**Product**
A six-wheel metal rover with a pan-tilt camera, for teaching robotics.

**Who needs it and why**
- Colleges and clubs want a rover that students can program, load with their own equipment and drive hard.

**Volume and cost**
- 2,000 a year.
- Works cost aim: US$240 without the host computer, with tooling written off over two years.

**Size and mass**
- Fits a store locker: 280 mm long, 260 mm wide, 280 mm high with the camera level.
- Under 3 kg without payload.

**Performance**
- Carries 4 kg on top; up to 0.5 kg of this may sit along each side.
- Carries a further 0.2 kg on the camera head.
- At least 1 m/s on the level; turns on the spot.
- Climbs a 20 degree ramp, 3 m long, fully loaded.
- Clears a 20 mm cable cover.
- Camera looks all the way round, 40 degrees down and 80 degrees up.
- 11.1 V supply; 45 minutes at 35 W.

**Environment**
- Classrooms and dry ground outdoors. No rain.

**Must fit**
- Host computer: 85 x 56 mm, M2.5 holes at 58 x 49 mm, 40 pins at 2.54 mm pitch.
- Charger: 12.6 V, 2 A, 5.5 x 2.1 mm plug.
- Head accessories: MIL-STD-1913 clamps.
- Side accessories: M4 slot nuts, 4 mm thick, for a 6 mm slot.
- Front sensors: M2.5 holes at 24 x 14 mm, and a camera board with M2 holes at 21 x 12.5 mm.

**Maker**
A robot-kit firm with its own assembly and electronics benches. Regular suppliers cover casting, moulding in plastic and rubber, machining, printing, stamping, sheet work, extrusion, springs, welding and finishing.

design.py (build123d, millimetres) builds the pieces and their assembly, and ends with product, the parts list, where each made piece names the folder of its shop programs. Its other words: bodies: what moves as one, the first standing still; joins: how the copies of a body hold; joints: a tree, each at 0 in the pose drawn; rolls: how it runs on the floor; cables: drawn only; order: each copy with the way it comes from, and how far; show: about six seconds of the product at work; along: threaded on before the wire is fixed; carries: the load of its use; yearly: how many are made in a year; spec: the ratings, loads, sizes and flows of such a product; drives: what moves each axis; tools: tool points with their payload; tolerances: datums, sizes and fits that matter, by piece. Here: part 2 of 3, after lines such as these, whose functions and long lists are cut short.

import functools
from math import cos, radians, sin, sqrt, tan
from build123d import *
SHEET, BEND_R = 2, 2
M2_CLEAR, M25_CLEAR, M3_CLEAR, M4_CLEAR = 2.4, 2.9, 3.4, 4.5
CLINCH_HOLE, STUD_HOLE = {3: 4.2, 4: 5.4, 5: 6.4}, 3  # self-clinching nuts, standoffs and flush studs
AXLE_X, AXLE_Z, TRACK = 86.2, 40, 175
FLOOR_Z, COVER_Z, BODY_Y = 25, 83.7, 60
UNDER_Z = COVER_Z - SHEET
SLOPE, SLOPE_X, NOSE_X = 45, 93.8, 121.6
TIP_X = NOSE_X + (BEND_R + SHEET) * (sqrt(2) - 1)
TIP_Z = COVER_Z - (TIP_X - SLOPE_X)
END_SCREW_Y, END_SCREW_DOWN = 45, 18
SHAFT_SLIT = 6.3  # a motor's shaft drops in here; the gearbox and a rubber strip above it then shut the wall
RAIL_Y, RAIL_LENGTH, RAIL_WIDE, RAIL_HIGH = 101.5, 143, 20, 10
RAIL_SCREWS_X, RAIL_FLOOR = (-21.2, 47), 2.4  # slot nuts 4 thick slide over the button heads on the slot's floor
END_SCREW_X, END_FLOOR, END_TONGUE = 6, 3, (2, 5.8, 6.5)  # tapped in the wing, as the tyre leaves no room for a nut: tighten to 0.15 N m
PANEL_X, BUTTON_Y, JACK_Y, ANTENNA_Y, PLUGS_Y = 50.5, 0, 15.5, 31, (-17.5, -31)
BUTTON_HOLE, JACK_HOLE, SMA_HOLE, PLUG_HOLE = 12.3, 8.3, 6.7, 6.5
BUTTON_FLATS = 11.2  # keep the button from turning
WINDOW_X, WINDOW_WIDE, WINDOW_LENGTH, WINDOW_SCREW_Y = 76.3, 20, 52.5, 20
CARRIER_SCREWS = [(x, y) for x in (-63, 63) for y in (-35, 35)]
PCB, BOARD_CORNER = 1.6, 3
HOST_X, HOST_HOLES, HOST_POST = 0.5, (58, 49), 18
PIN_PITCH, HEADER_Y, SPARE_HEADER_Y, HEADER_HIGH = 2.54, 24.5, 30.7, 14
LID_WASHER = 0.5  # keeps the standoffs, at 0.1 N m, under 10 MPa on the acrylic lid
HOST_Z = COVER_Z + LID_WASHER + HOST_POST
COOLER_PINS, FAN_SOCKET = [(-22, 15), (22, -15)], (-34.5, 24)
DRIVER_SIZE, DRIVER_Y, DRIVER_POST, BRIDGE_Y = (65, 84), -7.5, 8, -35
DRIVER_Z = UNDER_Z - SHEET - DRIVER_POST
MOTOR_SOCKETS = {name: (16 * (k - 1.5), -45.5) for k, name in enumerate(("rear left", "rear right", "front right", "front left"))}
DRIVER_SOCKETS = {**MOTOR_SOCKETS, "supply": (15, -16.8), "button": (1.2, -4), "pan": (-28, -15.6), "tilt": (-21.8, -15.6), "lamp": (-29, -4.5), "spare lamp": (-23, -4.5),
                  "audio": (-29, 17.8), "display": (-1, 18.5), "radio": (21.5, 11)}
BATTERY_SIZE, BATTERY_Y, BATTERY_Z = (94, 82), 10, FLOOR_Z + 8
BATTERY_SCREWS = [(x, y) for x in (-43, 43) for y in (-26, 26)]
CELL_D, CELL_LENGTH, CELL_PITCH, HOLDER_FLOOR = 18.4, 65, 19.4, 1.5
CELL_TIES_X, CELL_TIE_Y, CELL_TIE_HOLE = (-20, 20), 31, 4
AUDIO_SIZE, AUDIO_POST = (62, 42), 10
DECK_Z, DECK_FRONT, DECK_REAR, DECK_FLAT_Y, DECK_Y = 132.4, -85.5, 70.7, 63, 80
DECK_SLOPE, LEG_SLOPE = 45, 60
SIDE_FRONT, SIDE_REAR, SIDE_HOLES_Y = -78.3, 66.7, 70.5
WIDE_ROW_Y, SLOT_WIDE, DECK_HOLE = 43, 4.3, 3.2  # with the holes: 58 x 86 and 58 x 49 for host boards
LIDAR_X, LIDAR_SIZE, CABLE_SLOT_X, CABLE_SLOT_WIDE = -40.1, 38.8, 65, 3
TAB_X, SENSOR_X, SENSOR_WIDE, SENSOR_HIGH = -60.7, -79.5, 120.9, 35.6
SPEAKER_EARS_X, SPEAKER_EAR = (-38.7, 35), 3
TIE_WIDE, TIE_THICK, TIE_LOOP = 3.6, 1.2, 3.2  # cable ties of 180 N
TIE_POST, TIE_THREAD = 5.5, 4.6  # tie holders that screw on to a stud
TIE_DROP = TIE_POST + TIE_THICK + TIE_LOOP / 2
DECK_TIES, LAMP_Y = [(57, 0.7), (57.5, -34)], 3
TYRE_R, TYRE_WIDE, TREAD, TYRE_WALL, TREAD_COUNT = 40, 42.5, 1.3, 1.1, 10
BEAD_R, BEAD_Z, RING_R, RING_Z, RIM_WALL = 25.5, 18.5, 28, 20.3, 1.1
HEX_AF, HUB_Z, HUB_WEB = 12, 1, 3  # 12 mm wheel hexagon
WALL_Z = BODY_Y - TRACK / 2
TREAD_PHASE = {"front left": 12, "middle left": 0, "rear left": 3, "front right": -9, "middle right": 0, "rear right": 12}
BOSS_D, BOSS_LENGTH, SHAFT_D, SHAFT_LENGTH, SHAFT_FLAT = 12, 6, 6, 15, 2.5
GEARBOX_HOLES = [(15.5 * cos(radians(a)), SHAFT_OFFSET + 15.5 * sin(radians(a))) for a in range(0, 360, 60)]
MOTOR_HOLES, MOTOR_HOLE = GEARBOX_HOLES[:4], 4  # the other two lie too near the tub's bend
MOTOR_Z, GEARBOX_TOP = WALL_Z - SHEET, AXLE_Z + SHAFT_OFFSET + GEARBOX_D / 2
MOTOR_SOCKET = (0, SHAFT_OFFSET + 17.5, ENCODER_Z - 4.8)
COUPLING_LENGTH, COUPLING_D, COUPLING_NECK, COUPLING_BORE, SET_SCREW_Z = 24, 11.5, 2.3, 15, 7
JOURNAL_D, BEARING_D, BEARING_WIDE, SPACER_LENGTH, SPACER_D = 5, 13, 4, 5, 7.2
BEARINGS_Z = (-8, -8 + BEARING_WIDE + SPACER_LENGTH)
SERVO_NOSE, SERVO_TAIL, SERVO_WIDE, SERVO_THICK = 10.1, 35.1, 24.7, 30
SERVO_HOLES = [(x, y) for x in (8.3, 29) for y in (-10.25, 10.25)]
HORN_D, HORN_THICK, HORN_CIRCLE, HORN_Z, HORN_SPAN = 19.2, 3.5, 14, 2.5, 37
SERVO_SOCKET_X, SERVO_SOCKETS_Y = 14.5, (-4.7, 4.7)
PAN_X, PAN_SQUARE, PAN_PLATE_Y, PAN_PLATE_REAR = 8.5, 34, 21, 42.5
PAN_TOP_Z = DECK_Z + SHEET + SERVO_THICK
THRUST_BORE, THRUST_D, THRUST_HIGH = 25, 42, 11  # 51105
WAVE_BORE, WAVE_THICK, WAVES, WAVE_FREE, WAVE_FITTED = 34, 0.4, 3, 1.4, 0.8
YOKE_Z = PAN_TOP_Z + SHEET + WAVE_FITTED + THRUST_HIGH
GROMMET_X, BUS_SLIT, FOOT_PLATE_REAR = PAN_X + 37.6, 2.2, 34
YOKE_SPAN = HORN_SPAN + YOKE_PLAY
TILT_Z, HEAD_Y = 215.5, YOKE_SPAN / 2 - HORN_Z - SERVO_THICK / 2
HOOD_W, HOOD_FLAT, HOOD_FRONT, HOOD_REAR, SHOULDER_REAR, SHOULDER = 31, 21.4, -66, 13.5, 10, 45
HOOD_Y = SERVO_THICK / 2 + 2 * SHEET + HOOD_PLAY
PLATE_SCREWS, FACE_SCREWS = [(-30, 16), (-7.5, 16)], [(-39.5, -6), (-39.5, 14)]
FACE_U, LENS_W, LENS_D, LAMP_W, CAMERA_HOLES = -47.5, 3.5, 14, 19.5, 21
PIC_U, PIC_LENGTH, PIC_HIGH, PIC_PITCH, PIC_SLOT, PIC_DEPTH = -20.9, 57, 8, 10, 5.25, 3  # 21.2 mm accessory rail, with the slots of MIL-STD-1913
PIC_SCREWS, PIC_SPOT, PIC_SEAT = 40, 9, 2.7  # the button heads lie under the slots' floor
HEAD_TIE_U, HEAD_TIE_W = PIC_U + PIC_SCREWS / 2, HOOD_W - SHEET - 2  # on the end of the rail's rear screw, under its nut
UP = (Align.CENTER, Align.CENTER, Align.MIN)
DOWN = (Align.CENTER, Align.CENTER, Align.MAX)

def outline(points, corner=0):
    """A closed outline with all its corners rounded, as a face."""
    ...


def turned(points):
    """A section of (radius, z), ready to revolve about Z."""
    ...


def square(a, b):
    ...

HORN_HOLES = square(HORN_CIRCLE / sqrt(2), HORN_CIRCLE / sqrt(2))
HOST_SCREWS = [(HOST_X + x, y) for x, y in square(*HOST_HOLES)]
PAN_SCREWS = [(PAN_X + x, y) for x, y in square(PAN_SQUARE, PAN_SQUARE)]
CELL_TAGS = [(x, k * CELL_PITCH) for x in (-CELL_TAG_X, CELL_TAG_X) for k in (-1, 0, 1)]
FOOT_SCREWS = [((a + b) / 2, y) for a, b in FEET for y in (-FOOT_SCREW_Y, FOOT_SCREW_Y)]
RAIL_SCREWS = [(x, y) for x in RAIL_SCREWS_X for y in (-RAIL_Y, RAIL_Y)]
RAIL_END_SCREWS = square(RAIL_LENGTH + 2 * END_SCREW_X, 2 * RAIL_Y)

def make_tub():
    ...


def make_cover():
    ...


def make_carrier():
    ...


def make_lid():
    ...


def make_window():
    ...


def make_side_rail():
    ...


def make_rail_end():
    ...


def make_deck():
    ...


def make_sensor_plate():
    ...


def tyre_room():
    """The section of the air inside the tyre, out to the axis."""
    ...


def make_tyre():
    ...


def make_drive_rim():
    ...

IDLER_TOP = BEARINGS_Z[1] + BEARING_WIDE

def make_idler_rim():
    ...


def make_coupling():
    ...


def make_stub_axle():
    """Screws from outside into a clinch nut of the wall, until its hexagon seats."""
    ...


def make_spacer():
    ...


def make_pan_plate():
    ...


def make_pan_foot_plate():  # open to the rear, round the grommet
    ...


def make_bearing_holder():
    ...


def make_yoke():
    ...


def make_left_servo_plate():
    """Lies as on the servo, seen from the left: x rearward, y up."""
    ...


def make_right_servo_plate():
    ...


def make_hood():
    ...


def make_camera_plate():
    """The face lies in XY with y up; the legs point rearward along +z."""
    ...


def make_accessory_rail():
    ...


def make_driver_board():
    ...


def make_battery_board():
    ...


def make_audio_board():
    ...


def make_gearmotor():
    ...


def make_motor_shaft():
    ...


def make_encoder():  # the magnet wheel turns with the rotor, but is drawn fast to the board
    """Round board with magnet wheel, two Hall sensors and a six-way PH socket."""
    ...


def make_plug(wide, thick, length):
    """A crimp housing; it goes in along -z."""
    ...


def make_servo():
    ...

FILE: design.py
def make_servo_output(idler):
    """The shaft with its driven horn and, on the tilt axis, its idler horn. M3 on a 14 mm circle."""
    far = HORN_Z - YOKE_SPAN
    with BuildPart() as output:
        Cylinder(3, -far if idler else SERVO_THICK, align=DOWN)
        for z, way in ((HORN_Z, DOWN), (far, UP))[:1 + idler]:
            with Locations((0, 0, z)):
                Cylinder(HORN_D / 2, HORN_THICK, align=way)
                chamfer(output.edges().filter_by(GeomType.CIRCLE).filter_by(lambda e: e.radius > 9).sort_by(Axis.Z)[-1 if z > 0 else 0], 0.5)
                with Locations(HORN_HOLES):
                    Cylinder(1.5, HORN_THICK, align=way, mode=Mode.SUBTRACT)
                Cylinder(1.5, 6, align=way, mode=Mode.SUBTRACT)
    return output.part


def thrust_washer(z, bore, d):
    with BuildPart() as washer:
        revolve(turned([(bore / 2, z), (d / 2, z), (d / 2, z + 3.2), (bore / 2, z + 3.2)]), Axis.Z)
        with Locations((0, 0, THRUST_HIGH / 2)):
            Torus((THRUST_BORE + THRUST_D) / 4, 2.8, mode=Mode.SUBTRACT)
    return washer.part


def make_thrust_bearing():  # cage and balls run at half speed, but are drawn fast to the washer
    """Shaft washer, cage and balls."""
    race = (THRUST_BORE + THRUST_D) / 4
    with BuildPart() as bearing:
        add(thrust_washer(THRUST_HIGH - 3.2, THRUST_BORE, THRUST_D))
        revolve(turned([(race - 3.4, 5), (race + 3.4, 5), (race + 3.4, 6), (race - 3.4, 6)]), Axis.Z)
        with Locations((0, 0, THRUST_HIGH / 2 + 0.1)), PolarLocations(race, 14, 10):
            Sphere(2.88)
    return bearing.part


def make_wave_spring():
    """As fitted; it is WAVE_FREE high when free."""
    swing = (WAVE_FITTED - WAVE_THICK) / 2
    wave = lambda r: Edge.make_spline([Vector(r * cos(radians(a)), r * sin(radians(a)), swing * (1 + cos(radians(WAVES * a)))) for a in range(0, 360, 10)], periodic=True)
    with BuildPart() as spring:
        add(Solid.extrude(Face.make_surface_from_curves(wave(WAVE_BORE / 2), wave(THRUST_D / 2)), (0, 0, WAVE_THICK)))
    return spring.part


def make_camera():
    """25 mm board on four posts, with lens and USB socket; it looks along -z from the back of the plate."""
    with BuildPart() as camera:
        with Locations((0, 0, 3.5)):
            Box(25, 25, PCB, align=UP)
            with Locations((4.5, 10, PCB)):
                Box(8, 5, 3.6, align=UP)
        with Locations(square(CAMERA_HOLES, CAMERA_HOLES)):
            Cylinder(1.9, 3.5, align=UP)
            Cylinder(1, 4, align=UP, mode=Mode.SUBTRACT)
        r = LENS_D / 2
        revolve(turned([(0, 3.5), (r, 3.5), (r, -7), (6, -7), (6, -10), (r, -11), (r, -15.5), (r - 0.5, -16), (6, -16), (5.5, -15), (0, -15)]), Axis.Z)
        with Locations((0, 0, -9)):
            add(Solid.make_sphere(8, angle1=-90, angle2=-45))
    return camera.part


def make_lamp():
    with BuildPart() as lamp:
        revolve(turned([(0, -7), (3, -7), (3, 0), (7, 0), (8, 1), (8, 12), (7, 12), (6.5, 10.5), (3, 11.5), (0, 11.7)]), Axis.Z)
    return lamp.part


def pins(length, side=0.64):
    with BuildPart() as row:
        with GridLocations(PIN_PITCH, PIN_PITCH, 20, 2):
            Box(side, side, length, align=DOWN)
    return row.part


def make_header(high, tails=0):
    """A 2 x 20 socket standing on z = 0."""
    with BuildPart() as header:
        Box(20 * PIN_PITCH, 2 * PIN_PITCH - 0.1, high, align=UP)
        with Locations((0, 0, high)):
            add(pins(6.5, 0.7), mode=Mode.SUBTRACT)
        if tails:
            add(pins(tails))
    return header.part


def make_motor_bridge():
    """HTSSOP-16, lying on its thermal pad."""
    with BuildPart() as bridge:
        Box(4.4, 5, 1.1, align=UP)
        with GridLocations(0, 0.65, 1, 8):
            Box(6.4, 0.25, 0.3, align=UP)
    return bridge.part


def make_host():
    """Solder side up, with its component face on z = 0 and its ports toward the nose."""
    with BuildPart() as host:
        with BuildSketch():
            with Locations((-10, 0)):
                RectangleRounded(85, 56, 3)
            with Locations(square(*HOST_HOLES)):
                Circle(1.35, mode=Mode.SUBTRACT)
            with Locations(COOLER_PINS):
                Circle(1.5, mode=Mode.SUBTRACT)
        extrude(amount=PCB)
        with Locations((0, HEADER_Y)):
            Box(20 * PIN_PITCH, 2 * PIN_PITCH, 2.5, align=DOWN)
            add(pins(8.5))
        with Locations(FAN_SOCKET):
            Box(3, 6, 4.3, align=DOWN)
    return host.part


def make_host_ports():
    with BuildPart() as ports:
        with Locations((-44, 0)):
            Box(10, 40, 0.5, align=DOWN)
        for y, wide, length, high, mouths in ((-17.8, 16, 21, 13.5, [(12, 8.5, -7)]), (1.1, 14.5, 17.5, 15.6, [(12.5, 5.1, -4), (12.5, 5.1, -12)]), (19, 14.5, 17.5, 15.6, [(12.5, 5.1, -4), (12.5, 5.1, -12)])):
            with Locations((-55, y)):
                Box(length, wide, high, align=(Align.MIN, Align.CENTER, Align.MAX))
                for a, b, z in mouths:
                    with Locations((0, 0, z)):
                        Box(9, a, b, align=(Align.MIN, Align.CENTER, Align.CENTER), mode=Mode.SUBTRACT)
    return ports.part


def make_usb_plug():
    """USB A, its lead leaving upward."""
    with BuildPart() as plug:
        Box(8.5, 12.54, 5.14, align=(Align.MIN, Align.CENTER, Align.CENTER))
        with Locations((-5, 0, 1.5)):
            Box(10, 15, 11)
        fillet(plug.edges().group_by(Axis.X)[0], 2)
    return plug.part


def make_cooler():
    with BuildPart() as cooler:
        Box(50, 38, 3.5, align=DOWN)
        with Locations((15, 0)), GridLocations(0, 4, 1, 10):
            Box(20, 1.4, 10, align=DOWN)
        with Locations((-10.5, 0)):
            Box(29, 30, 11, align=DOWN)
            with Locations((0, 0, -11)):
                Cylinder(11, 5, align=UP, mode=Mode.SUBTRACT)
                with Locations((0, 0, 1)):
                    Cylinder(5, 4, align=UP)
                    with PolarLocations(7, 9):
                        Box(6, 0.8, 4, align=UP)
        with Locations(COOLER_PINS):
            add(Solid.revolve(turned([(0, 0), (1.45, 0), (1.45, PCB), (1.85, PCB), (1, PCB + 2), (0, PCB + 2)]), 360, Axis.Z))
    return cooler.part


def make_display():
    with BuildPart() as display:
        Box(13, 48, 1.2, align=DOWN)
        Box(11.5, 30, 1.5, align=UP)
        with Locations((0, 0, -1.2)):
            Box(4.5, 10, 6, align=DOWN)
        with Locations((0, -WINDOW_SCREW_Y), (0, WINDOW_SCREW_Y)):
            Hole(M2_CLEAR / 2)
    return display.part


def make_cell_holder():
    with BuildPart() as holder:
        Box(CELL_LENGTH + 11, 3 * CELL_PITCH + 1.6, 14, align=UP)
        with Locations((0, 0, HOLDER_FLOOR + CELL_D / 2)), GridLocations(0, CELL_PITCH, 1, 3):
            with Locations((0, 0, 0.15)):
                Cylinder(CELL_D / 2 + 0.15, CELL_LENGTH, rotation=(0, 90, 0), mode=Mode.SUBTRACT)  # takes 18650 cells up to 18.6 across
            Box(CELL_LENGTH, CELL_D - 0.7, 10, align=UP, mode=Mode.SUBTRACT)
        with Locations(CELL_TAGS):
            Box(0.4, 1.5, PCB + 1.2, align=DOWN)
    return holder.part


def make_cell():
    r = CELL_D / 2
    with BuildPart() as cell:
        revolve(turned([(0, 0), (r - 0.4, 0), (r, 0.5), (r, 63.3), (r - 0.4, 63.8), (3.3, 63.8), (3.3, CELL_LENGTH), (0, CELL_LENGTH)]), Axis.Z)
    return cell.part


def make_cell_tie():
    """Round battery board, holder and cells; z = 0 is the board's underside."""
    left, right, top = BATTERY_Y - BATTERY_SIZE[1] / 2, CELL_TIE_Y - TIE_THICK / 2, PCB + HOLDER_FLOOR + CELL_D
    with BuildSketch() as bundle:
        add(outline([(left, 0), (right, 0), (right, top), (left, top)]))
        fillet(bundle.vertices().group_by(Axis.Y)[-1], 8)
    with BuildPart() as tie:
        with BuildSketch(Plane.YZ):
            offset(bundle.sketch, TIE_THICK)
            add(bundle.sketch, mode=Mode.SUBTRACT)
        extrude(amount=TIE_WIDE / 2, both=True)
        with Locations((0, left, top / 2)):
            Box(6, 4.5, 5.5, align=(Align.CENTER, Align.MAX, Align.CENTER))
    return tie.part


def make_speaker():
    span = SPEAKER_EARS_X[1] - SPEAKER_EARS_X[0]
    with BuildPart() as speaker:
        with BuildSketch():
            RectangleRounded(span - 9, 16, 3)
        extrude(amount=-9)
        with BuildSketch():
            SlotCenterToCenter(span, 7)
            with GridLocations(span, 0, 2, 1):
                Circle(M3_CLEAR / 2, mode=Mode.SUBTRACT)
        extrude(amount=-SPEAKER_EAR)
        with BuildSketch():
            SlotOverall(span - 14, 12)
        extrude(amount=-1.5, mode=Mode.SUBTRACT)
    return speaker.part


def make_button():
    with BuildPart() as button:
        revolve(turned([(0, -17), (5, -17), (5, -11), (6, -11), (6, 0), (7, 0), (7, 0.6), (5.8, 1.6), (4.6, 1.6), (4.6, 1), (4.4, 1), (4.4, 1.6), (0, 1.6)]), Axis.Z)
        with GridLocations(BUTTON_FLATS + 2, 0, 2, 1):
            Box(2, BUTTON_HOLE, 11, align=DOWN, mode=Mode.SUBTRACT)
        with Locations((0, 0, -17)), GridLocations(0, 5, 1, 2):
            Box(2.8, 0.5, 4, align=DOWN)
    return button.part


def make_jack():
    with BuildPart() as jack:
        revolve(turned([(0, -13), (3.25, -13), (3.25, -8), (4, -8), (4, 0), (5, 0), (5, 2), (2.85, 2), (2.85, -7), (1, -7), (1, 1), (0, 1)]), Axis.Z)
    return jack.part


def make_antenna_socket():
    """SMA bulkhead, 1/4-36."""
    with BuildPart() as socket:
        revolve(turned([(0, -11), (1.5, -11), (1.5, -7), (3.175, -7), (3.175, 0), (4.5, 0), (4.5, 2), (3.175, 2), (3.175, 8), (0, 8)]), Axis.Z)
    return socket.part


def make_antenna():
    with BuildPart() as antenna:
        revolve(turned([(3.175, 0), (4.5, 0), (4.5, 5), (3.5, 28), (0, 28), (0, 6), (3.175, 6)]), Axis.Z)
        fillet(antenna.edges().sort_by(Axis.Z)[-1], 2.5)
    return antenna.part


def make_tyre_foam():  # its bore is 4 % under the rim, and its outside is drawn as the tyre squeezes it
    with BuildPart() as foam:
        revolve(tyre_room().face(), Axis.Z)
        Cylinder(TYRE_R, 31, mode=Mode.INTERSECT)
        Hole(BEAD_R - 1)
    return foam.part


def make_grommet(bore, hole, lip):
    a, r = bore / 2, hole / 2
    with BuildPart() as grommet:
        revolve(turned([(a, -SHEET - lip), (r + lip, -SHEET - lip), (r + lip, -SHEET), (r, -SHEET), (r, 0), (r + lip, 0), (r + lip, lip), (a, lip)]), Axis.Z)
    return grommet.part


def make_slit_strip():
    """H section; it stands on the gearbox and reaches the cover."""
    with BuildPart() as strip:
        with BuildSketch():
            Rectangle(SHAFT_SLIT + 3, SHEET + 1.6)
            with GridLocations(SHAFT_SLIT + 2, 0, 2, 1):
                Rectangle(2, SHEET, mode=Mode.SUBTRACT)
        extrude(amount=UNDER_Z - GEARBOX_TOP)
    return strip.part


def make_cable_tie(d, span):
    """Threaded holder and its tie, hanging from z = 0; the leads run along x."""
    with BuildPart() as tie:
        with BuildSketch():
            RegularPolygon(d / 2 + 2, 6, major_radius=False)
        extrude(amount=-TIE_POST - TIE_THICK / 2)
        Cylinder(d / 2, TIE_THREAD, align=DOWN, mode=Mode.SUBTRACT)
        with BuildSketch(Plane.YZ), Locations((0, -TIE_DROP)):
            RectangleRounded(span + 2 * TIE_THICK, TIE_LOOP + 2 * TIE_THICK, 1.5 + TIE_THICK)
            RectangleRounded(span, TIE_LOOP, 1.5, mode=Mode.SUBTRACT)
        extrude(amount=TIE_WIDE / 2, both=True)
    return tie.part


def make_hole_plug():
    r = PLUG_HOLE / 2
    with BuildPart() as plug:
        revolve(turned([(0, -4.5), (r - 0.6, -4.5), (r + 0.4, -SHEET), (r, -SHEET), (r, 0), (4.6, 0), (4.2, 0.7), (2.5, 1.3), (0, 1.5)]), Axis.Z)
    return plug.part


# ---------------------------------------------------------------- standard parts

def shank(d, length):
    return [(0, -length), (0.39 * d, -length), (d / 2, 0.12 * d - length)]


def screw(section, key, top, depth):
    with BuildPart() as part:
        revolve(turned(section), Axis.Z)
        with BuildSketch(Plane.XY.offset(top)):
            RegularPolygon(key / 2, 6, major_radius=False)
        extrude(amount=-depth, mode=Mode.SUBTRACT)
    return part.part


@functools.cache
def make_cap_screw(d, length):
    r, key = {2: (1.9, 1.5), 2.5: (2.25, 2), 3: (2.75, 2.5), 4: (3.5, 3)}[d]
    return screw([*shank(d, length), (d / 2, 0), (r, 0), (r, 0.9 * d), (r - 0.08 * d, d), (0, d)], key, d, 0.55 * d)


@functools.cache
def make_button_screw(d, length):
    r, high = 0.95 * d, 0.55 * d
    return screw([*shank(d, length), (d / 2, 0), (r, 0), (r, 0.15 * high), (0.9 * r, 0.4 * high), (0.7 * r, 0.75 * high), (0.42 * r, high), (0, high)], {3: 2, 4: 2.5}[d], high, 0.6 * high)


@functools.cache
def make_sunk_screw(d, length):
    return screw([*shank(d, length), (d / 2, -0.62 * d), (1.12 * d, 0), (0, 0)], {2: 1.3, 3: 2}[d], 0, 0.4 * d)


def make_set_screw():
    return screw([*shank(3, 4), (1.5, 0), (0, 0)], 1.5, 0, 1.2)


def make_nut(d, across, high, collar=0):
    corner = across / sqrt(3)
    with BuildPart() as nut:
        with BuildSketch():
            RegularPolygon(across / 2, 6, major_radius=False)
        extrude(amount=high)
        bevel = min(0.1 * d, high / 4)
        revolve(turned([(0, 0), (across / 2 - 0.05, 0), (corner + 0.05, bevel), (corner + 0.05, high - bevel), (across / 2 - 0.05, high), (0, high)]), Axis.Z, mode=Mode.INTERSECT)
        if collar:
            with Locations((0, 0, high)):
                Cone(0.47 * across, 0.4 * across, collar, align=UP)
        Hole(d / 2)
    return nut.part


def make_ring(bore, d, high):
    with BuildPart() as ring:
        Cylinder(d / 2, high, align=UP)
        Hole(bore / 2)
    return ring.part


@functools.cache
def make_clinch_nut(d):
    r, high = {3: (3.15, 1.5), 4: (3.95, 2), 5: (4.35, 2)}[d]
    with BuildPart() as nut:
        revolve(turned([(d / 2, -0.9), (CLINCH_HOLE[d] / 2, -0.9), (CLINCH_HOLE[d] / 2, 0), (r, 0), (r, high), (d / 2, high)]), Axis.Z)
    return nut.part


@functools.cache
def make_stud(length):
    with BuildPart() as stud:
        revolve(turned([(0, 0), (STUD_HOLE / 2, 0), (STUD_HOLE / 2, length - 0.4), (1.15, length), (0, length)]), Axis.Z)
    return stud.part


def make_standoff(d, across, length, stud=0):
    with BuildPart() as post:
        with BuildSketch():
            RegularPolygon(across / 2, 6, major_radius=False)
        extrude(amount=length)
        with Locations((0, 0, length)):
            Cylinder(d / 2, 7 if stud else length, align=DOWN, mode=Mode.SUBTRACT)
        if stud:
            Cylinder(d / 2, stud, align=DOWN)
    return post.part


# ---------------------------------------------------------------- places

FLIP = Rot(X=180)
SIDES = {"left": -1, "right": 1}
AXLES = {f"{row} {side}": Plane((x, way * TRACK / 2, AXLE_Z), (-way, 0, 0), (0, way, 0)).location
         for row, x in (("front", -AXLE_X), ("middle", 0), ("rear", AXLE_X)) for side, way in SIDES.items()}
DRIVEN = [name for name in AXLES if "middle" not in name]
IDLE = [name for name in AXLES if "middle" in name]
WHEELS = {name: place * Rot(Z=TREAD_PHASE[name]) for name, place in AXLES.items()}
MOTORS = [AXLES[name] * Pos(Z=MOTOR_Z) for name in DRIVEN]
COUPLINGS = [WHEELS[name] * Pos(Z=HUB_Z - COUPLING_LENGTH) for name in DRIVEN]
# On the outer face of each return lip, z pointing into the body
LIPS = [Rot(Z=turn) * Pos(TIP_X, y, TIP_Z) * Rot(Y=-SLOPE) * Pos(-END_SCREW_DOWN, 0) for turn in (0, 180) for y in (-END_SCREW_Y, END_SCREW_Y)]
# On the inner face of the deck's sloped sides, z pointing out
SPEAKERS = [Pos(sum(SPEAKER_EARS_X) / 2, way * SIDE_HOLES_Y, DECK_Z - SIDE_HOLES_Y + DECK_FLAT_Y) * Rot(X=-way * DECK_SLOPE) * Pos(Z=-SHEET) for way in SIDES.values()]
# On the deck's outer face, z pointing in: four for the speakers, two for the sensor plate
STUDS = [at * Pos(x - sum(SPEAKER_EARS_X) / 2, 0, SHEET) * FLIP for at in SPEAKERS for x in SPEAKER_EARS_X] + [Pos(TAB_X, way * WIDE_ROW_Y, DECK_Z) * FLIP for way in (-1, 1)]
DRIVER = Pos(HOST_X, 0, DRIVER_Z) * Rot(Y=180)
AUDIO = Pos(PAN_X, 0, DECK_Z - SHEET - AUDIO_POST) * Rot(Y=180)
PAN_SERVO = Pos(PAN_X, 0, PAN_TOP_Z)
PAN_PLATES = [PAN_SERVO, PAN_SERVO * Pos(Z=-SERVO_THICK) * FLIP]
HEAD = Pos(PAN_X, HEAD_Y, TILT_Z)
TILT_SERVO = HEAD * Plane((0, SERVO_THICK / 2, 0), (-1, 0, 0), (0, 1, 0)).location
TILT_FACES = [TILT_SERVO, TILT_SERVO * Pos(Z=-SERVO_THICK) * FLIP]
TILT_HORNS = [TILT_SERVO * Pos(Z=HORN_Z), TILT_SERVO * Pos(Z=HORN_Z - YOKE_SPAN) * FLIP]
FACE = HEAD * Plane((FACE_U, 0, 0), (0, 1, 0), (1, 0, 0)).location
USB_PLUG = Pos(HOST_X - 55, 1.1, HOST_Z - 4)
PIC = HEAD * Pos(PIC_U, 0, HOOD_W)
PLUGGED = [at * Pos(SERVO_SOCKET_X, y, 8 - SERVO_THICK) * FLIP for at, y in zip((PAN_SERVO, TILT_SERVO), SERVO_SOCKETS_Y)]
PAN_BEARING = PAN_SERVO * Pos(Z=SHEET + WAVE_FITTED)

if __name__ == "__main__":
    tyre, drive_rim, idler_rim, coupling, stub_axle, spacer = make_tyre(), make_drive_rim(), make_idler_rim(), make_coupling(), make_stub_axle(), make_spacer()
    gearmotor, motor_shaft, encoder, servo = make_gearmotor(), make_motor_shaft(), make_encoder(), make_servo()
    side_rail, rail_end, foam, speaker, cell, hole_plug = make_side_rail(), make_rail_end(), make_tyre_foam(), make_speaker(), make_cell(), make_hole_plug()
    header, motor_plug, servo_plug, set_screw = make_header(HEADER_HIGH), make_plug(12.04, 3.44, 6.8), make_plug(3.94, 8.84, 5), make_set_screw()
    inner_ring, outer_ring = make_ring(JOURNAL_D, 7.6, BEARING_WIDE), make_ring(7.7, BEARING_D, BEARING_WIDE)
    washer, floor_post, m2_nut, m5_lock_nut = make_ring(4.3, 9, 0.8), make_ring(3, CLINCH_HOLE[3], 8), make_nut(2, 4, 1.6, 0.6), make_nut(5, 8, 4.7, 1.5)
    host_post, driver_post, lid_washer = make_standoff(2.5, 4.7, HOST_POST, 8), make_standoff(2.5, 4.7, DRIVER_POST), make_ring(2.7, 6, LID_WASHER)
    pan_post, audio_post = make_standoff(3, 4.7, SERVO_THICK), make_standoff(3, 4.7, AUDIO_POST, 8)
    m3x6, m3_lock_nut, deck_tie, cell_tie, slit_strip = make_cap_screw(3, 6), make_nut(3, 5.5, 2.4, 1.6), make_cable_tie(3, 7), make_cell_tie(), make_slit_strip()
    assembly = Compound(children=[
        Pos(Z=FLOOR_Z) * make_tub(),  # Tub-1
        *[at * gearmotor for at in MOTORS],  # Gearmotor
        *[at * encoder for at in MOTORS],  # Motor encoder
        *[at * Pos(MOTOR_SOCKET) * Rot(X=-90) * Pos(Z=-5) * motor_plug for at in MOTORS],  # Motor plug
        *[WHEELS[name] * Pos(Z=MOTOR_Z) * motor_shaft for name in DRIVEN],  # Motor shaft
        *[at * Pos(x, y, SHEET) * make_sunk_screw(3, 6) for at in MOTORS for x, y in MOTOR_HOLES],  # Motor screw, thread lock
        *[Pos(x, y, GEARBOX_TOP) * slit_strip for x, y in square(2 * AXLE_X, 2 * BODY_Y - SHEET)],  # Slit strip
        *[at * coupling for at in COUPLINGS],  # Coupling
        *[at * Pos(0, SHAFT_FLAT + 4, SET_SCREW_Z) * Rot(X=-90) * set_screw for at in COUPLINGS],  # Set screw, thread lock
        *[WHEELS[name] * drive_rim for name in DRIVEN],  # Drive rim
        *[WHEELS[name] * Pos(Z=HUB_Z + HUB_WEB) * washer for name in DRIVEN],  # Wheel washer
        *[WHEELS[name] * Pos(Z=HUB_Z + HUB_WEB + 0.8) * make_cap_screw(4, 10) for name in DRIVEN],  # Wheel screw, thread lock
        *[WHEELS[name] * tyre for name in DRIVEN + IDLE],  # Tyre
        *[WHEELS[name] * foam for name in DRIVEN + IDLE],  # Tyre foam
        *[WHEELS[name] * idler_rim for name in IDLE],  # Idler rim
        *[AXLES[name] * Pos(Z=WALL_Z) * stub_axle for name in IDLE],  # Stub axle
        *[AXLES[name] * Pos(Z=MOTOR_Z) * FLIP * make_clinch_nut(5) for name in IDLE],  # Axle nut, thread lock
        *[AXLES[name] * Pos(Z=z) * inner_ring for name in IDLE for z in BEARINGS_Z],  # Bearing inner ring
        *[AXLES[name] * Pos(Z=z) * outer_ring for name in IDLE for z in BEARINGS_Z],  # Bearing outer ring
        *[AXLES[name] * Pos(Z=z + BEARING_WIDE) * spacer for name in IDLE for z in BEARINGS_Z],  # Spacer
        *[AXLES[name] * Pos(Z=IDLER_TOP + SPACER_LENGTH) * m5_lock_nut for name in IDLE],  # Idler nut
        *[Pos(x, y, FLOOR_Z) * floor_post for x, y in BATTERY_SCREWS],  # Floor standoff
        Pos(Z=BATTERY_Z) * make_battery_board(),  # Battery board-1
        Pos(Z=BATTERY_Z + PCB) * make_cell_holder(),  # Cell holder-1
        *[Pos(0, k * CELL_PITCH, BATTERY_Z + PCB + HOLDER_FLOOR + CELL_D / 2) * Rot(Y=90 if k else -90) * Pos(Z=-CELL_LENGTH / 2) * cell for k in (-1, 0, 1)],  # Cell
        *[Pos(x, 0, BATTERY_Z) * cell_tie for x in CELL_TIES_X],  # Cell tie
        *[Pos(x, y, BATTERY_Z + PCB) * m3x6 for x, y in BATTERY_SCREWS],  # Battery screw, thread lock
        Pos(Z=UNDER_Z) * make_cover(),  # Cover-1
        *[at * Pos(Z=SHEET) * make_clinch_nut(3) for at in LIPS],  # Lip nut
        *[at * Pos(Z=-SHEET) * FLIP * m3x6 for at in LIPS],  # Tub screw, thread lock
        *[Pos(x, y, UNDER_Z) * FLIP * make_clinch_nut(3) for x, y in RAIL_SCREWS],  # Rail nut
        Pos(Z=UNDER_Z - SHEET) * make_carrier(),  # Carrier-1
        *[Pos(x, y, UNDER_Z - SHEET) * FLIP * make_clinch_nut(3) for x, y in CARRIER_SCREWS],  # Carrier nut
        *[Pos(x, y, COVER_Z) * m3x6 for x, y in CARRIER_SCREWS],  # Carrier screw, thread lock
        Pos(Z=UNDER_Z) * make_lid(),  # Lid-1
        Pos(WINDOW_X, 0, UNDER_Z) * make_window(),  # Window-1
        Pos(WINDOW_X, 0, UNDER_Z - SHEET) * make_display(),  # Display-1
        *[Pos(WINDOW_X, way * WINDOW_SCREW_Y, COVER_Z) * make_sunk_screw(2, 8) for way in (-1, 1)],  # Window screw
        *[Pos(WINDOW_X, way * WINDOW_SCREW_Y, UNDER_Z - SHEET - 1.2) * FLIP * m2_nut for way in (-1, 1)],  # Window nut
        Pos(PANEL_X, BUTTON_Y, COVER_Z) * make_button(),  # Power button-1
        Pos(PANEL_X, BUTTON_Y, UNDER_Z) * FLIP * make_nut(12, 14, 2.5),  # Button nut-1
        Pos(PANEL_X, JACK_Y, COVER_Z) * make_jack(),  # Charging jack-1
        Pos(PANEL_X, JACK_Y, UNDER_Z) * FLIP * make_nut(8, 10, 2),  # Jack nut-1
        Pos(PANEL_X, ANTENNA_Y, COVER_Z) * make_antenna_socket(),  # Antenna socket-1
        Pos(PANEL_X, ANTENNA_Y, UNDER_Z) * FLIP * make_nut(6.35, 8, 2),  # Antenna nut-1
        Pos(PANEL_X, ANTENNA_Y, COVER_Z + 3) * make_antenna(),  # Antenna-1
        *[Pos(PANEL_X, y, COVER_Z) * hole_plug for y in PLUGS_Y],  # Hole plug
        *[Pos(x, y, COVER_Z) * lid_washer for x, y in HOST_SCREWS],  # Lid washer
        *[Pos(x, y, COVER_Z + LID_WASHER) * host_post for x, y in HOST_SCREWS],  # Host standoff
        *[Pos(x, y, DRIVER_Z) * driver_post for x, y in HOST_SCREWS],  # Driver standoff
        DRIVER * make_driver_board(),  # Driver board-1
        *[DRIVER * Pos(x, BRIDGE_Y, PCB) * make_motor_bridge() for x, _ in MOTOR_SOCKETS.values()],  # Motor bridge
        *[Pos(HOST_X, y, DRIVER_Z) * header for y in (HEADER_Y, SPARE_HEADER_Y)],  # Header
        *[Pos(x, y, DRIVER_Z - PCB) * FLIP * make_cap_screw(2.5, 5) for x, y in HOST_SCREWS],  # Driver screw, thread lock
        Pos(HOST_X, HEADER_Y, DRIVER_Z + HEADER_HIGH) * make_header(HOST_Z - 2.5 - DRIVER_Z - HEADER_HIGH, 6),  # Riser-1
        Pos(HOST_X, 0, HOST_Z) * make_host(),  # Host-1
        Pos(HOST_X, 0, HOST_Z) * make_host_ports(),  # Host ports-1
        Pos(HOST_X, 0, HOST_Z) * make_cooler(),  # Host cooler-1
        USB_PLUG * make_usb_plug(),  # USB plug-1
        *[Pos(x, y, HOST_Z + PCB) * make_cap_screw(2.5, 5) for x, y in HOST_SCREWS],  # Host screw, thread lock
        *[Pos(0, way * RAIL_Y, COVER_Z) * side_rail for way in SIDES.values()],  # Side rail
        *[Pos(x, y, COVER_Z + RAIL_FLOOR) * make_button_screw(3, 6) for x, y in RAIL_SCREWS],  # Rail screw, thread lock
        *[Pos(x, y, COVER_Z) * Rot(Z=0 if x > 0 else 180) * Pos(-END_SCREW_X, 0) * rail_end for x, y in RAIL_END_SCREWS],  # Rail end
        *[Pos(x, y, COVER_Z + END_FLOOR) * m3x6 for x, y in RAIL_END_SCREWS],  # Rail end screw, thread lock
        Pos(Z=DECK_Z - SHEET) * make_deck(),  # Deck-1
        *[Pos(x, y, COVER_Z + SHEET) * make_clinch_nut(3) for x, y in FOOT_SCREWS],  # Deck nut
        *[Pos(x, y, UNDER_Z) * FLIP * make_button_screw(3, 6) for x, y in FOOT_SCREWS],  # Deck screw, thread lock
        Plane((SENSOR_X, 0, DECK_Z - SHEET), (0, 1, 0), (1, 0, 0)).location * make_sensor_plate(),  # Sensor plate-1
        *[at * speaker for at in SPEAKERS],  # Speaker
        *[at * make_stud(10) for at in STUDS],  # Deck stud
        *[at * Pos(Z=SHEET + grip) * m3_lock_nut for at, grip in zip(STUDS, [SPEAKER_EAR] * 4 + [SHEET] * 2)],  # Stud nut
        Pos(GROMMET_X, 0, DECK_Z) * make_grommet(4.5, PLUG_HOLE, 1.5),  # Grommet-1
        Pos(CABLE_SLOT_X, LAMP_Y, DECK_Z) * make_grommet(2, CABLE_SLOT_WIDE, 0.8),  # Lamp grommet-1
        *[Pos(x, y, DECK_Z) * FLIP * make_stud(6) for x, y in DECK_TIES],  # Tie stud
        *[Pos(x, y, DECK_Z - SHEET) * deck_tie for x, y in DECK_TIES],  # Deck cable tie
        *[Pos(x, y, DECK_Z - SHEET) * FLIP * audio_post for x, y in PAN_SCREWS],  # Audio standoff
        AUDIO * make_audio_board(),  # Audio board-1
        *[AUDIO * Pos(x, y, PCB) * m3x6 for x, y in square(PAN_SQUARE, PAN_SQUARE)],  # Audio screw, thread lock
        PAN_PLATES[0] * make_pan_plate(),  # Pan plate-1
        PAN_PLATES[1] * make_pan_foot_plate(),  # Pan foot plate-1
        *[Pos(x, y, DECK_Z + SHEET) * pan_post for x, y in PAN_SCREWS],  # Pan standoff
        *[Pos(x, y, PAN_TOP_Z + SHEET) * m3x6 for x, y in PAN_SCREWS],  # Pan plate screw, thread lock
        *[at * servo for at in (PAN_SERVO, TILT_SERVO)],  # Servo
        *[at * servo_plug for at in PLUGGED],  # Servo plug
        *[at * Pos(x, y, SHEET) * make_sunk_screw(2, 6) for at in PAN_PLATES + TILT_FACES for x, y in SERVO_HOLES],  # Servo screw
        PAN_SERVO * make_servo_output(False),  # Pan horn-1
        TILT_SERVO * make_servo_output(True),  # Tilt horn-1
        *[at * make_cap_screw(3, 5) for at in (PAN_SERVO * Pos(Z=HORN_Z), *TILT_HORNS)],  # Spline screw, thread lock
        PAN_SERVO * Pos(Z=SHEET) * make_wave_spring(),  # Wave spring-1

        PAN_BEARING * thrust_washer(0, THRUST_BORE + 1, THRUST_D),  # Thrust bearing-1
        PAN_BEARING * make_thrust_bearing(),  # Thrust bearing shaft ring-1
        PAN_SERVO * Pos(Z=HORN_Z) * make_bearing_holder(),  # Bearing holder-1
        Pos(PAN_X, 0, YOKE_Z) * make_yoke(),  # Yoke-1
        *[Pos(PAN_X + x, y, YOKE_Z + SHEET) * make_cap_screw(3, 16) for x, y in HORN_HOLES],  # Yoke screw, thread lock
        *[at * Pos(x, y, SHEET) * make_cap_screw(3, 5) for at in TILT_HORNS for x, y in HORN_HOLES],  # Horn screw, thread lock
        HEAD * Plane.XZ.offset(SERVO_THICK / 2).location * make_left_servo_plate(),  # Left servo plate-1
        TILT_SERVO * make_right_servo_plate(),  # Right servo plate-1
        HEAD * Pos(Z=HOOD_W - SHEET) * make_hood(),  # Hood-1
        *[HEAD * Pos(u, way * HOOD_Y, w) * Rot(X=-way * 90) * make_sunk_screw(2, 5) for way in (-1, 1) for u, w in PLATE_SCREWS + FACE_SCREWS],  # Hood screw, thread lock
        FACE * make_camera_plate(),  # Camera plate-1
        FACE * Pos(0, LENS_W, SHEET) * make_camera(),  # Camera-1
        *[FACE * Pos(x, LENS_W + y) * FLIP * make_cap_screw(2, 5) for x, y in square(CAMERA_HOLES, CAMERA_HOLES)],  # Camera screw, thread lock
        FACE * Pos(0, LAMP_W) * FLIP * make_lamp(),  # Lamp-1
        FACE * Pos(0, LAMP_W, SHEET) * make_nut(6, 8, 2),  # Lamp nut-1
        PIC * make_accessory_rail(),  # Accessory rail-1
        *[PIC * Pos(way * PIC_SCREWS / 2, 0, -SHEET) * FLIP * make_clinch_nut(4) for way in (-1, 1)],  # Hood nut
        HEAD * Pos(HEAD_TIE_U, 0, HEAD_TIE_W) * make_cable_tie(4, 13),  # Head cable tie-1
        *[PIC * Pos(way * PIC_SCREWS / 2, 0, PIC_SEAT) * make_button_screw(4, 10) for way in (-1, 1)],  # Accessory rail screw, thread lock
    ])


# ---------------------------------------------------------------- product

GREY, ANODISED, BLACK, BLACK_STEEL = "#45464a paint", "#47484c anodised aluminium", "#1b1b1d plastic", "blackened steel"
SHEET_METAL = "aluminium 5052-H32"
GEARMOTOR = "DC gear motor JGB37-520, 12 V 5 W, 30:1, 310 rpm, with Hall encoder"
SERVO = "bus servo ST3215 12 V 2.94 N m, 345:1, with 12-bit magnetic encoder"
HOST = "single-board computer Raspberry Pi 5, 4 GB, 5 V 8 W"
THRUST = "thrust ball bearing 51105, 25 x 42 x 11"


def made(name, material, finish):
    return {name: {"folder": name.lower().replace(" ", "_"), "material": material, "finish": finish}}


def thread(male, d, pitch, start, end, at=(0, 0)):
    return {"male": male, "d": d, "pitch": pitch, "from": [*at, start], "to": [*at, end]}


def standoff(d, pitch, length, stud=0):
    threads = [thread(False, d, pitch, length, length - 7), thread(True, d, pitch, 0, -stud)] if stud else [thread(False, d, pitch, length, 0)]
    return {"bought": f"hexagon standoff M{d} x {length}, {'male-female' if stud else 'female-female'}", "material": "aluminium 6061-T6",
            "finish": "aluminium" if d < 3 else "black anodised aluminium", "threads": threads}


def horn_threads(z, way):
    return [thread(False, 3, 0.5, z, z + way * 6), *[thread(False, 3, 0.5, z, z + way * HORN_THICK, at) for at in HORN_HOLES]]


def each(name, *numbers):
    """Copies of a piece: so many, or those from the first number to the second."""
    first, last = (1, *numbers)[-2:]
    return [f"{name}-{k}" for k in range(first, last + 1)]


def put(copies, way, travel):
    return {"put": copies, "from": list(way), "travel": travel}


def axis_of(place, way=1):
    return [round(v * way, 6) for v in Plane(place).z_dir]


ABOVE, BELOW, AHEAD, BEHIND = (0, 0, 1), (0, 0, -1), (-1, 0, 0), (1, 0, 0)
LEFT, RIGHT = (0, -1, 0), (0, 1, 0)

pieces = {
    **{k: v for name in ("Tub", "Cover", "Deck", "Sensor plate", "Carrier") for k, v in made(name, SHEET_METAL, GREY).items()},
    **{k: v for name in ("Pan plate", "Pan foot plate", "Yoke", "Hood", "Camera plate", "Left servo plate", "Right servo plate") for k, v in made(name, SHEET_METAL, ANODISED).items()},
    **made("Side rail", "aluminium 6063-T6", "#64666b anodised aluminium"),
    **made("Accessory rail", "aluminium 6063-T6", ANODISED),
    **made("Rail end", "PA6-GF30", "#4a4b4f plastic"),
    **made("Bearing holder", "aluminium 6061-T6", "aluminium"),
    **made("Drive rim", "PA6", "#2a2b2e plastic"),
    **made("Idler rim", "PA6", "#2a2b2e plastic"),
    **made("Tyre", "rubber NR", "black rubber"),
    **made("Lid", "acrylic", BLACK),
    **made("Window", "acrylic", "#121214 plastic"),
    **made("Coupling", "aluminium 7075-T6", "aluminium"),
    **made("Stub axle", "aluminium 7075-T6", "aluminium"),
    **made("Spacer", "aluminium 6061-T6", "aluminium"),
    **{k: v for name in ("Driver board", "Battery board", "Audio board") for k, v in made(name, "FR4", "black plastic").items()},
    "Gearmotor": {"bought": GEARMOTOR, "material": "steel", "finish": "zinc steel", "grams": 132, "threads": [thread(False, 3, 0.5, 0, -5.5, at) for at in GEARBOX_HOLES]},
    "Motor shaft": {"bought": GEARMOTOR, "material": "steel", "finish": "steel", "grams": 7},
    "Motor encoder": {"bought": "two-channel Hall encoder board with magnet wheel, 11 pulses a turn, 3.3 V", "material": "FR4", "finish": "green plastic", "grams": 6},
    "Motor bridge": {"bought": "H-bridge motor driver chip DRV8874, 4.5 to 37 V, 6 A peak, HTSSOP-16", "material": "bakelite", "finish": BLACK},
    "Motor plug": {"bought": "keyed plug JST PHR-6", "material": "PA6", "finish": "white plastic", "grams": 0.3},
    "Servo": {"bought": SERVO, "material": "PA6-GF30", "finish": BLACK, "grams": 62,
              "threads": [thread(False, 2, 0.4, z, z + way * 5, at) for z, way in ((0, -1), (-SERVO_THICK, 1)) for at in SERVO_HOLES]},
    "Pan horn": {"bought": SERVO, "material": "aluminium 6061-T6", "finish": "aluminium", "grams": 6, "threads": horn_threads(HORN_Z, -1)},
    "Tilt horn": {"bought": SERVO, "material": "aluminium 6061-T6", "finish": "aluminium", "grams": 8, "threads": horn_threads(HORN_Z, -1) + horn_threads(HORN_Z - YOKE_SPAN, 1)},
    "Servo plug": {"bought": "keyed plug Molex 5264, 3 ways", "material": "PA6", "finish": "white plastic", "grams": 0.3},
    "Thrust bearing": {"bought": THRUST, "material": "bearing steel 100Cr6", "finish": "chrome", "grams": 22},
    "Thrust bearing shaft ring": {"bought": THRUST, "material": "bearing steel 100Cr6", "finish": "chrome", "grams": 37},
    "Bearing inner ring": {"bought": "BEARING 695"},
    "Bearing outer ring": {"bought": "BEARING 695"},
    "Cell": {"bought": "CELL 18650", "finish": "#2f6fb5 plastic", "grams": 45},
    "Cell holder": {"bought": "holder with 15 A leaf contacts for three high-drain (20 A) 18650 cells in series, which make a battery of 11.1 V 2.6 Ah", "material": "PP", "finish": BLACK, "grams": 20},
    "Cell tie": {"bought": "releasable cable tie 3.6 x 200", "material": "PA6", "finish": BLACK, "flexible": True},
    "Host": {"bought": HOST, "material": "FR4", "finish": "#1f6b3a plastic", "grams": 28},
    "Host ports": {"bought": HOST, "material": "steel", "finish": "nickel", "grams": 18},
    "Host cooler": {"bought": "heat sink with fan 5 V 0.5 W and two push pins", "material": "aluminium 6063-T6", "finish": "aluminium", "grams": 22},
    "USB plug": {"bought": "USB A plug, angled", "material": "PVC", "finish": BLACK, "grams": 3},
    "Header": {"bought": "socket strip 2 x 20, 2.54 pitch, 14 high", "material": "PBT-GF30", "finish": BLACK, "grams": 4},
    "Riser": {"bought": "stacking socket strip 2 x 20, 2.54 pitch", "material": "PBT-GF30", "finish": BLACK, "grams": 5},
    "Display": {"bought": "OLED display module 0.91 inch, 128 x 32, I2C, 3.3 V, on a 48 x 13 board with two holes", "material": "FR4", "finish": "#15152a plastic", "grams": 3},
    "Camera": {"bought": "USB camera module 5 MP, 160 degree lens, 5 V 1 W", "material": "FR4", "finish": BLACK, "grams": 12,
               "threads": [thread(False, 2, 0.4, 0, 4, at) for at in square(CAMERA_HOLES, CAMERA_HOLES)]},
    "Lamp": {"bought": "LED spot lamp 12 V 1.5 W, 16 mm, hollow stud M6 x 0.75", "material": "aluminium 6061-T6", "finish": "aluminium", "grams": 6, "threads": [thread(True, 6, 0.75, 0, -7)]},
    "Lamp nut": {"bought": "panel nut M6 x 0.75", "material": "brass C360", "finish": "nickel", "threads": [thread(False, 6, 0.75, 0, 2)]},
    "Speaker": {"bought": "cavity loudspeaker 8 ohm 2 W", "material": "ABS", "finish": BLACK, "grams": 10},
    "Power button": {"bought": "latching push-button switch 12 mm, 12 V 8 A", "material": "stainless steel 304", "finish": "stainless steel", "grams": 7, "threads": [thread(True, 12, 0.75, 0, -11)]},
    "Button nut": {"bought": "panel nut M12 x 0.75", "material": "brass C360", "finish": "nickel", "threads": [thread(False, 12, 0.75, 0, 2.5)]},
    "Charging jack": {"bought": "JACK 5.5x2.1", "finish": "chrome"},
    "Jack nut": {"bought": "panel nut M8 x 1, 10 across flats", "material": "brass C360", "finish": "nickel", "threads": [thread(False, 8, 1, 0, 2)]},
    "Antenna socket": {"bought": "SMA bulkhead socket with IPEX lead", "material": "brass C360", "finish": "gold", "grams": 4,
                       "threads": [thread(True, 6.35, 0.7, 0, -7), thread(True, 6.35, 0.7, 2, 8)]},
    "Antenna nut": {"bought": "SMA panel nut 1/4-36", "material": "brass C360", "finish": "gold", "threads": [thread(False, 6.35, 0.7, 0, 2)]},
    "Antenna": {"bought": "stub antenna 2.4 GHz, SMA", "material": "TPU", "finish": BLACK, "grams": 3, "threads": [thread(False, 6.35, 0.7, 0, 6)]},
    "Hole plug": {"bought": "rubber hole plug 6.5", "material": "rubber EPDM", "finish": "black rubber"},
    "Grommet": {"bought": "split grommet, bore 4.5, for a hole of 6.5 in 2 mm sheet", "material": "rubber EPDM", "finish": "black rubber"},
    "Lamp grommet": {"bought": "sleeve grommet, bore 2, for an opening of 3 in 2 mm sheet", "material": "rubber EPDM", "finish": "black rubber"},
    "Slit strip": {"bought": "H-section rubber strip for 2 mm sheet, cut to 16", "material": "rubber EPDM", "finish": "black rubber"},
    "Tyre foam": {"bought": "closed-cell foam tyre insert 76 x 49 x 31, 30 kg/m3", "material": "foam", "finish": "grey plastic", "grams": 2.3},
    "Wave spring": {"bought": f"wave spring washer {WAVE_BORE} x {THRUST_D} x {WAVE_THICK}, {WAVES} waves, free height {WAVE_FREE}", "material": "spring steel", "finish": BLACK_STEEL, "flexible": True},
    **{name: {"bought": f"screw-on tie holder M{d} with cable tie {TIE_WIDE}", "material": "PA6", "finish": BLACK, "threads": [thread(False, d, pitch, 0, -TIE_THREAD)]}
       for name, d, pitch in (("Deck cable tie", 3, 0.5), ("Head cable tie", 4, 0.7))},
    "Host standoff": standoff(2.5, 0.45, HOST_POST, 8),
    "Driver standoff": standoff(2.5, 0.45, DRIVER_POST),
    "Audio standoff": standoff(3, 0.5, AUDIO_POST, 8),
    "Pan standoff": standoff(3, 0.5, SERVO_THICK),
    **{name: {"bought": size, "finish": BLACK_STEEL} for size, names in {
        "ISO4762 M3x6": ("Battery screw, thread lock", "Tub screw, thread lock", "Carrier screw, thread lock", "Rail end screw, thread lock", "Audio screw, thread lock", "Pan plate screw, thread lock"),
        "ISO4762 M3x5": ("Horn screw, thread lock",), "ISO4762 M3x16": ("Yoke screw, thread lock",), "ISO4762 M4x10": ("Wheel screw, thread lock",), "ISO7380 M4x10": ("Accessory rail screw, thread lock",),
        "ISO4762 M2x5": ("Camera screw, thread lock",), "ISO10642 M3x6": ("Motor screw, thread lock",), "ISO7380 M3x6": ("Deck screw, thread lock", "Rail screw, thread lock"), "STUD M3x10": ("Deck stud",), "STUD M3x6": ("Tie stud",),
        "ISO10642 M2x5": ("Hood screw, thread lock",), "ISO10642 M2x6": ("Servo screw",), "ISO10642 M2x8": ("Window screw",), "ISO4026 M3x4": ("Set screw, thread lock",)}.items() for name in names},
    **{name: {"bought": size} for size, names in {
        "ISO4762 M2.5x5": ("Driver screw, thread lock", "Host screw, thread lock"), "ISO4762 M3x5": ("Spline screw, thread lock",), "ISO7089 M4": ("Wheel washer",), "ISO7089 M2.5": ("Lid washer",), "ISO7040 M5": ("Idler nut",),
        "ISO10511 M2": ("Window nut",), "ISO10511 M3": ("Stud nut",), "STANDOFF M3x8": ("Floor standoff",),
        "CLINCH M3": ("Lip nut", "Deck nut", "Carrier nut", "Rail nut"), "CLINCH M4": ("Hood nut",), "CLINCH M5": ("Axle nut, thread lock",)}.items() for name in names},
}

bodies = {
    "chassis": ["Tub-1"],
    **{f"{name} wheel": [f"{piece}-{k}" for piece in ("Motor shaft", "Coupling", "Set screw, thread lock", "Drive rim", "Wheel washer", "Wheel screw, thread lock", "Tyre", "Tyre foam")] for k, name in enumerate(DRIVEN, 1)},
    **{f"{name} wheel": [f"Idler rim-{k}", f"Tyre-{4 + k}", f"Tyre foam-{4 + k}", *each("Bearing outer ring", 2 * k - 1, 2 * k)] for k, name in enumerate(IDLE, 1)},
    "yoke": ["Yoke-1", "Pan horn-1", "Tilt horn-1", "Bearing holder-1", "Thrust bearing shaft ring-1", *each("Spline screw, thread lock", 3), *each("Yoke screw, thread lock", 4), *each("Horn screw, thread lock", 8)],
    "head": ["Hood-1", "Servo-2", "Servo plug-2", "Left servo plate-1", "Right servo plate-1", *each("Servo screw", 9, 16), *each("Hood screw, thread lock", 8), "Camera plate-1", "Camera-1",
             *each("Camera screw, thread lock", 4), "Lamp-1", "Lamp nut-1", "Accessory rail-1", "Head cable tie-1", *each("Hood nut", 2), *each("Accessory rail screw, thread lock", 2)],
}

joins = [
    *[[nut, "Carrier-1", "press"] for nut in each("Carrier nut", 4)],
    *[[part, "Deck-1", "press"] for part in each("Deck stud", 6) + each("Tie stud", 2) + each("Deck nut", 4)],
    *[[nut, "Cover-1", "press"] for name in ("Lip nut", "Rail nut") for nut in each(name, 4)],
    *[[nut, "Hood-1", "press"] for nut in each("Hood nut", 2)],
    *[[part, "Tub-1", "press"] for part in each("Floor standoff", 4) + each("Axle nut, thread lock", 2)],
    *[[tyre, rim, "glue"] for tyre, rim in zip(each("Tyre", 6), each("Drive rim", 4) + each("Idler rim", 2))],
    *[[ring, f"Idler rim-{k // 2 + 1}", "press"] for k, ring in enumerate(each("Bearing outer ring", 4))],
    ["Thrust bearing shaft ring-1", "Bearing holder-1", "glue"],
    *[[grommet, "Deck-1", "snap"] for grommet in ("Grommet-1", "Lamp grommet-1")],
    *[[tie, "Battery board-1", "tie"] for tie in each("Cell tie", 2)],
    ["USB plug-1", "Host ports-1", "press"],
    *[[plug, encoder, "press"] for plug, encoder in zip(each("Motor plug", 4), each("Motor encoder", 4))],
    *[[plug, servo, "press"] for plug, servo in zip(each("Servo plug", 2), each("Servo", 2))],
    *[[cell, "Cell holder-1", "snap"] for cell in each("Cell", 3)],
    *[[plug, "Cover-1", "snap"] for plug in each("Hole plug", 2)],
    *[[encoder, motor, "solder"] for encoder, motor in zip(each("Motor encoder", 4), each("Gearmotor", 4))],
    *[[part, "Driver board-1", "solder"] for part in each("Motor bridge", 4) + each("Header", 2)],
    ["Cell holder-1", "Battery board-1", "solder"],
    ["Host ports-1", "Host-1", "solder"],
    ["Host cooler-1", "Host-1", "snap"],
]

order = [put(["Tub-1"], ABOVE, 10), put(each("Floor standoff", 4), BELOW, 15), put(["Axle nut, thread lock-1"], RIGHT, 10), put(["Axle nut, thread lock-2"], LEFT, 10)]
for k, name in enumerate(DRIVEN, 1):
    outward, inward = axis_of(AXLES[name]), axis_of(AXLES[name], -1)
    order += [{"group": f"{name} motor", "steps": [put([f"Gearmotor-{k}", f"Motor shaft-{k}"], outward, 10), put([f"Motor encoder-{k}"], inward, 15)]},
              {"put": [f"@{name} motor"], "path": [[7 * v for v in inward], [0, 0, 60]]},
              put(each("Motor screw, thread lock", 4 * k - 3, 4 * k), outward, 15), put([f"Motor plug-{k}"], ABOVE, 15), put([f"Coupling-{k}"], outward, 25),
              put([f"Set screw, thread lock-{k}"], axis_of(WHEELS[name] * Rot(X=-90)), 10),
              {"group": f"{name} wheel", "steps": [put([f"Drive rim-{k}"], outward, 10), put([f"Tyre foam-{k}"], inward, 45), put([f"Tyre-{k}"], inward, 45)]},
              put([f"@{name} wheel"], outward, 45), put([f"Wheel washer-{k}"], outward, 25), put([f"Wheel screw, thread lock-{k}"], outward, 30)]
for k, name in enumerate(IDLE, 1):
    outward, inward = axis_of(AXLES[name]), axis_of(AXLES[name], -1)
    order += [put([f"Stub axle-{k}"], outward, 20),
              {"group": f"{name} wheel", "steps": [put([f"Idler rim-{k}"], outward, 10), put([f"Tyre foam-{4 + k}"], inward, 45), put([f"Tyre-{4 + k}"], inward, 45),
                                                   put([f"Bearing outer ring-{2 * k - 1}", f"Bearing inner ring-{2 * k - 1}"], inward, 25), put([f"Spacer-{2 * k - 1}"], outward, 30),
                                                   put([f"Bearing outer ring-{2 * k}", f"Bearing inner ring-{2 * k}"], outward, 25)]},
              put([f"@{name} wheel"], outward, 45), put([f"Spacer-{2 * k}"], outward, 25), put([f"Idler nut-{k}"], outward, 25)]
order += [
    {"group": "battery module", "steps": [put(["Battery board-1"], ABOVE, 10), put(["Cell holder-1"], ABOVE, 20), put(each("Cell", 3), ABOVE, 25), {"put": each("Cell tie", 2), "in_place": "tied"}]},
    put(["@battery module"], ABOVE, 60), put(each("Battery screw, thread lock", 4), ABOVE, 60), put(each("Slit strip", 4), ABOVE, 20),
    {"group": "driver", "steps": [put(["Driver board-1"], BELOW, 10), put(each("Motor bridge", 4), BELOW, 15), put(each("Header", 2), ABOVE, 20)]},
    {"group": "carrier", "steps": [put(["Carrier-1"], ABOVE, 10), put(each("Carrier nut", 4), BELOW, 10)]},
    {"group": "host", "steps": [put(["Host-1", "Host ports-1"], ABOVE, 10), put(["Host cooler-1"], BELOW, 20)]},
    {"group": "camera", "steps": [put(["Camera plate-1"], AHEAD, 10), put(["Lamp-1"], AHEAD, 20), put(["Lamp nut-1"], BEHIND, 20), put(["Camera-1"], BEHIND, 30),
                                  put(each("Camera screw, thread lock", 4), AHEAD, 20)]},
    {"group": "hood", "steps": [put(["Hood-1"], ABOVE, 10), put(each("Hood nut", 2), BELOW, 50), put(["Accessory rail-1"], ABOVE, 15), put(each("Accessory rail screw, thread lock", 2), ABOVE, 20),
                                put(["Head cable tie-1"], BELOW, 50)]},
    {"group": "head", "steps": [
        put(["Servo-2", "Tilt horn-1"], ABOVE, 10), put(["Left servo plate-1"], LEFT, 15), put(each("Servo screw", 13, 16), LEFT, 15),
        put(["Right servo plate-1"], RIGHT, 15), put(each("Servo screw", 9, 12), RIGHT, 15), put(["Servo plug-2"], LEFT, 15),
        put(["@hood"], ABOVE, 50), put(["@camera"], AHEAD, 40), put(each("Hood screw, thread lock", 4), LEFT, 15), put(each("Hood screw, thread lock", 5, 8), RIGHT, 15)]},
    {"group": "pan-tilt", "steps": [
        put(["Servo-1", "Pan horn-1"], ABOVE, 10), put(["Pan plate-1"], ABOVE, 15), put(each("Servo screw", 4), ABOVE, 15), put(["Spline screw, thread lock-1"], ABOVE, 15),
        put(each("Pan standoff", 4), BELOW, 35), put(each("Pan plate screw, thread lock", 4), ABOVE, 15), put(["Pan foot plate-1"], BELOW, 15), put(each("Servo screw", 5, 8), BELOW, 15),
        put(["Servo plug-1"], BELOW, 15), put(["Wave spring-1"], ABOVE, 20), put(["Thrust bearing-1", "Thrust bearing shaft ring-1"], ABOVE, 20), put(["Bearing holder-1"], ABOVE, 20),
        put(["Yoke-1"], ABOVE, 20), put(each("Yoke screw, thread lock", 4), ABOVE, 60), put(["@head"], ABOVE, 50),
        put(["Spline screw, thread lock-2"], RIGHT, 15), put(["Spline screw, thread lock-3"], LEFT, 15), put(each("Horn screw, thread lock", 4), RIGHT, 15), put(each("Horn screw, thread lock", 5, 8), LEFT, 15)]},
    {"group": "deck", "steps": [
        put(["Deck-1"], ABOVE, 10), *[put(each("Deck stud", k + 1, k + 2), axis_of(STUDS[k], -1), 12) for k in (0, 2, 4)],
        put(each("Tie stud", 2) + each("Deck nut", 4), ABOVE, 12),
        *[step for k, piece in ((0, "Speaker-1"), (2, "Speaker-2"), (4, "Sensor plate-1"))
          for step in (put([piece], axis_of(STUDS[k]), 20), put(each("Stud nut", k + 1, k + 2), axis_of(STUDS[k]), 12))],
        put(["Grommet-1", "Lamp grommet-1"], ABOVE, 10), put(each("Deck cable tie", 2), BELOW, 15),
        put(["@pan-tilt"], ABOVE, 20), put(each("Audio standoff", 4), BELOW, 50), put(["Audio board-1"], BELOW, 50), put(each("Audio screw, thread lock", 4), BELOW, 50)]},
    # The whole top is built aside, where the driver board's sockets lie open: servo, lamp, audio, button and display leads are plugged in at its end
    {"group": "top", "steps": [
        put(["Cover-1"], ABOVE, 10), put(each("Lip nut", 2), axis_of(LIPS[0]), 8), put(each("Lip nut", 3, 4), axis_of(LIPS[2]), 8), put(each("Rail nut", 4), BELOW, 15),
        *[step for part, nut in (("Power button-1", "Button nut-1"), ("Charging jack-1", "Jack nut-1"), ("Antenna socket-1", "Antenna nut-1")) for step in (put([part], ABOVE, 30), put([nut], BELOW, 30))],
        put([*each("Hole plug", 2), "Antenna-1"], ABOVE, 15), put(["@carrier"], BELOW, 60), put(each("Carrier screw, thread lock", 4), ABOVE, 15),
        put(["Lid-1", "Window-1"], ABOVE, 15), put(each("Window screw", 2), ABOVE, 15), put(["Display-1"], BELOW, 60), put(each("Window nut", 2), BELOW, 15),
        put(each("Lid washer", 4), ABOVE, 15), put(each("Host standoff", 4), ABOVE, 15), put(each("Driver standoff", 4), BELOW, 15),
        put(["@driver"], BELOW, 60), put(each("Driver screw, thread lock", 4), BELOW, 15),
        put(each("Side rail", 2), ABOVE, 20), put(each("Rail screw, thread lock", 4), ABOVE, 20), put(each("Rail end", 4), ABOVE, 20), put(each("Rail end screw, thread lock", 4), ABOVE, 20),
        put(["Riser-1"], ABOVE, 25), put(["@host"], ABOVE, 30), put(each("Host screw, thread lock", 4), ABOVE, 15), put(["USB plug-1"], AHEAD, 15),
        put(["@deck"], ABOVE, 50), put(each("Deck screw, thread lock", 4), BELOW, 60)]},
    # It stands on its left guard beside the tub while motor, supply and charger leads are plugged in, and again whenever the cells are changed
    put(["@top"], ABOVE, 70), put(each("Tub screw, thread lock", 2), axis_of(LIPS[0], -1), 12), put(each("Tub screw, thread lock", 3, 4), axis_of(LIPS[2], -1), 12),
]


LOOM_Z, BAY_X = 57.1, 63  # leads run between the cells and the driver board's plugs, and between the battery board and the motors
WIRE, THIN_WIRE, MOTOR_LEAD = 1.3, 1, 3.6  # one wire AWG 22; one AWG 26; a bundle of six AWG 24
RADIO = (DRIVER * Pos(*DRIVER_SOCKETS["radio"], PCB + 2) * Pos(5.9, 6.5)).position
CAMERA_Y, TIE_W, TIE_Z = HEAD_Y + 4.5, HEAD_TIE_W - TIE_DROP, DECK_Z - SHEET - TIE_DROP


def lead(d, *corners, body="chassis"):
    """Stations of a cable that is laid from corner to corner, with bends a little over three diameters' radius."""
    corners = [Vector(c) for c in corners]
    ways = [(b - a).normalized() for a, b in zip(corners, corners[1:])]
    stations = [(corners[0], ways[0])]
    for corner, before, after in zip(corners[1:], ways, ways[1:]):
        reach = 3.15 * d * tan(radians(before.get_angle(after) / 2))
        stations += [(corner - before * reach, before), (corner + after * reach, after)]
    stations.append((corners[-1], ways[-1]))
    stations = [s for s, later in zip(stations, stations[1:]) if (s[0] - later[0]).length > 0.2] + stations[-1:]
    return [[body, [round(v, 2) for v in at], [round(v, 3) for v in way]] for at, way in stations]


def cable(d, *runs, finish="black rubber"):
    return {"d": d, "finish": finish, "through": [station for run in runs for station in run]}


def on_driver(name, aside=0, high=6):
    """The mouth of a socket of the driver board."""
    return tuple((DRIVER * Pos(*DRIVER_SOCKETS[name], PCB + high) * Pos(Y=aside)).position)
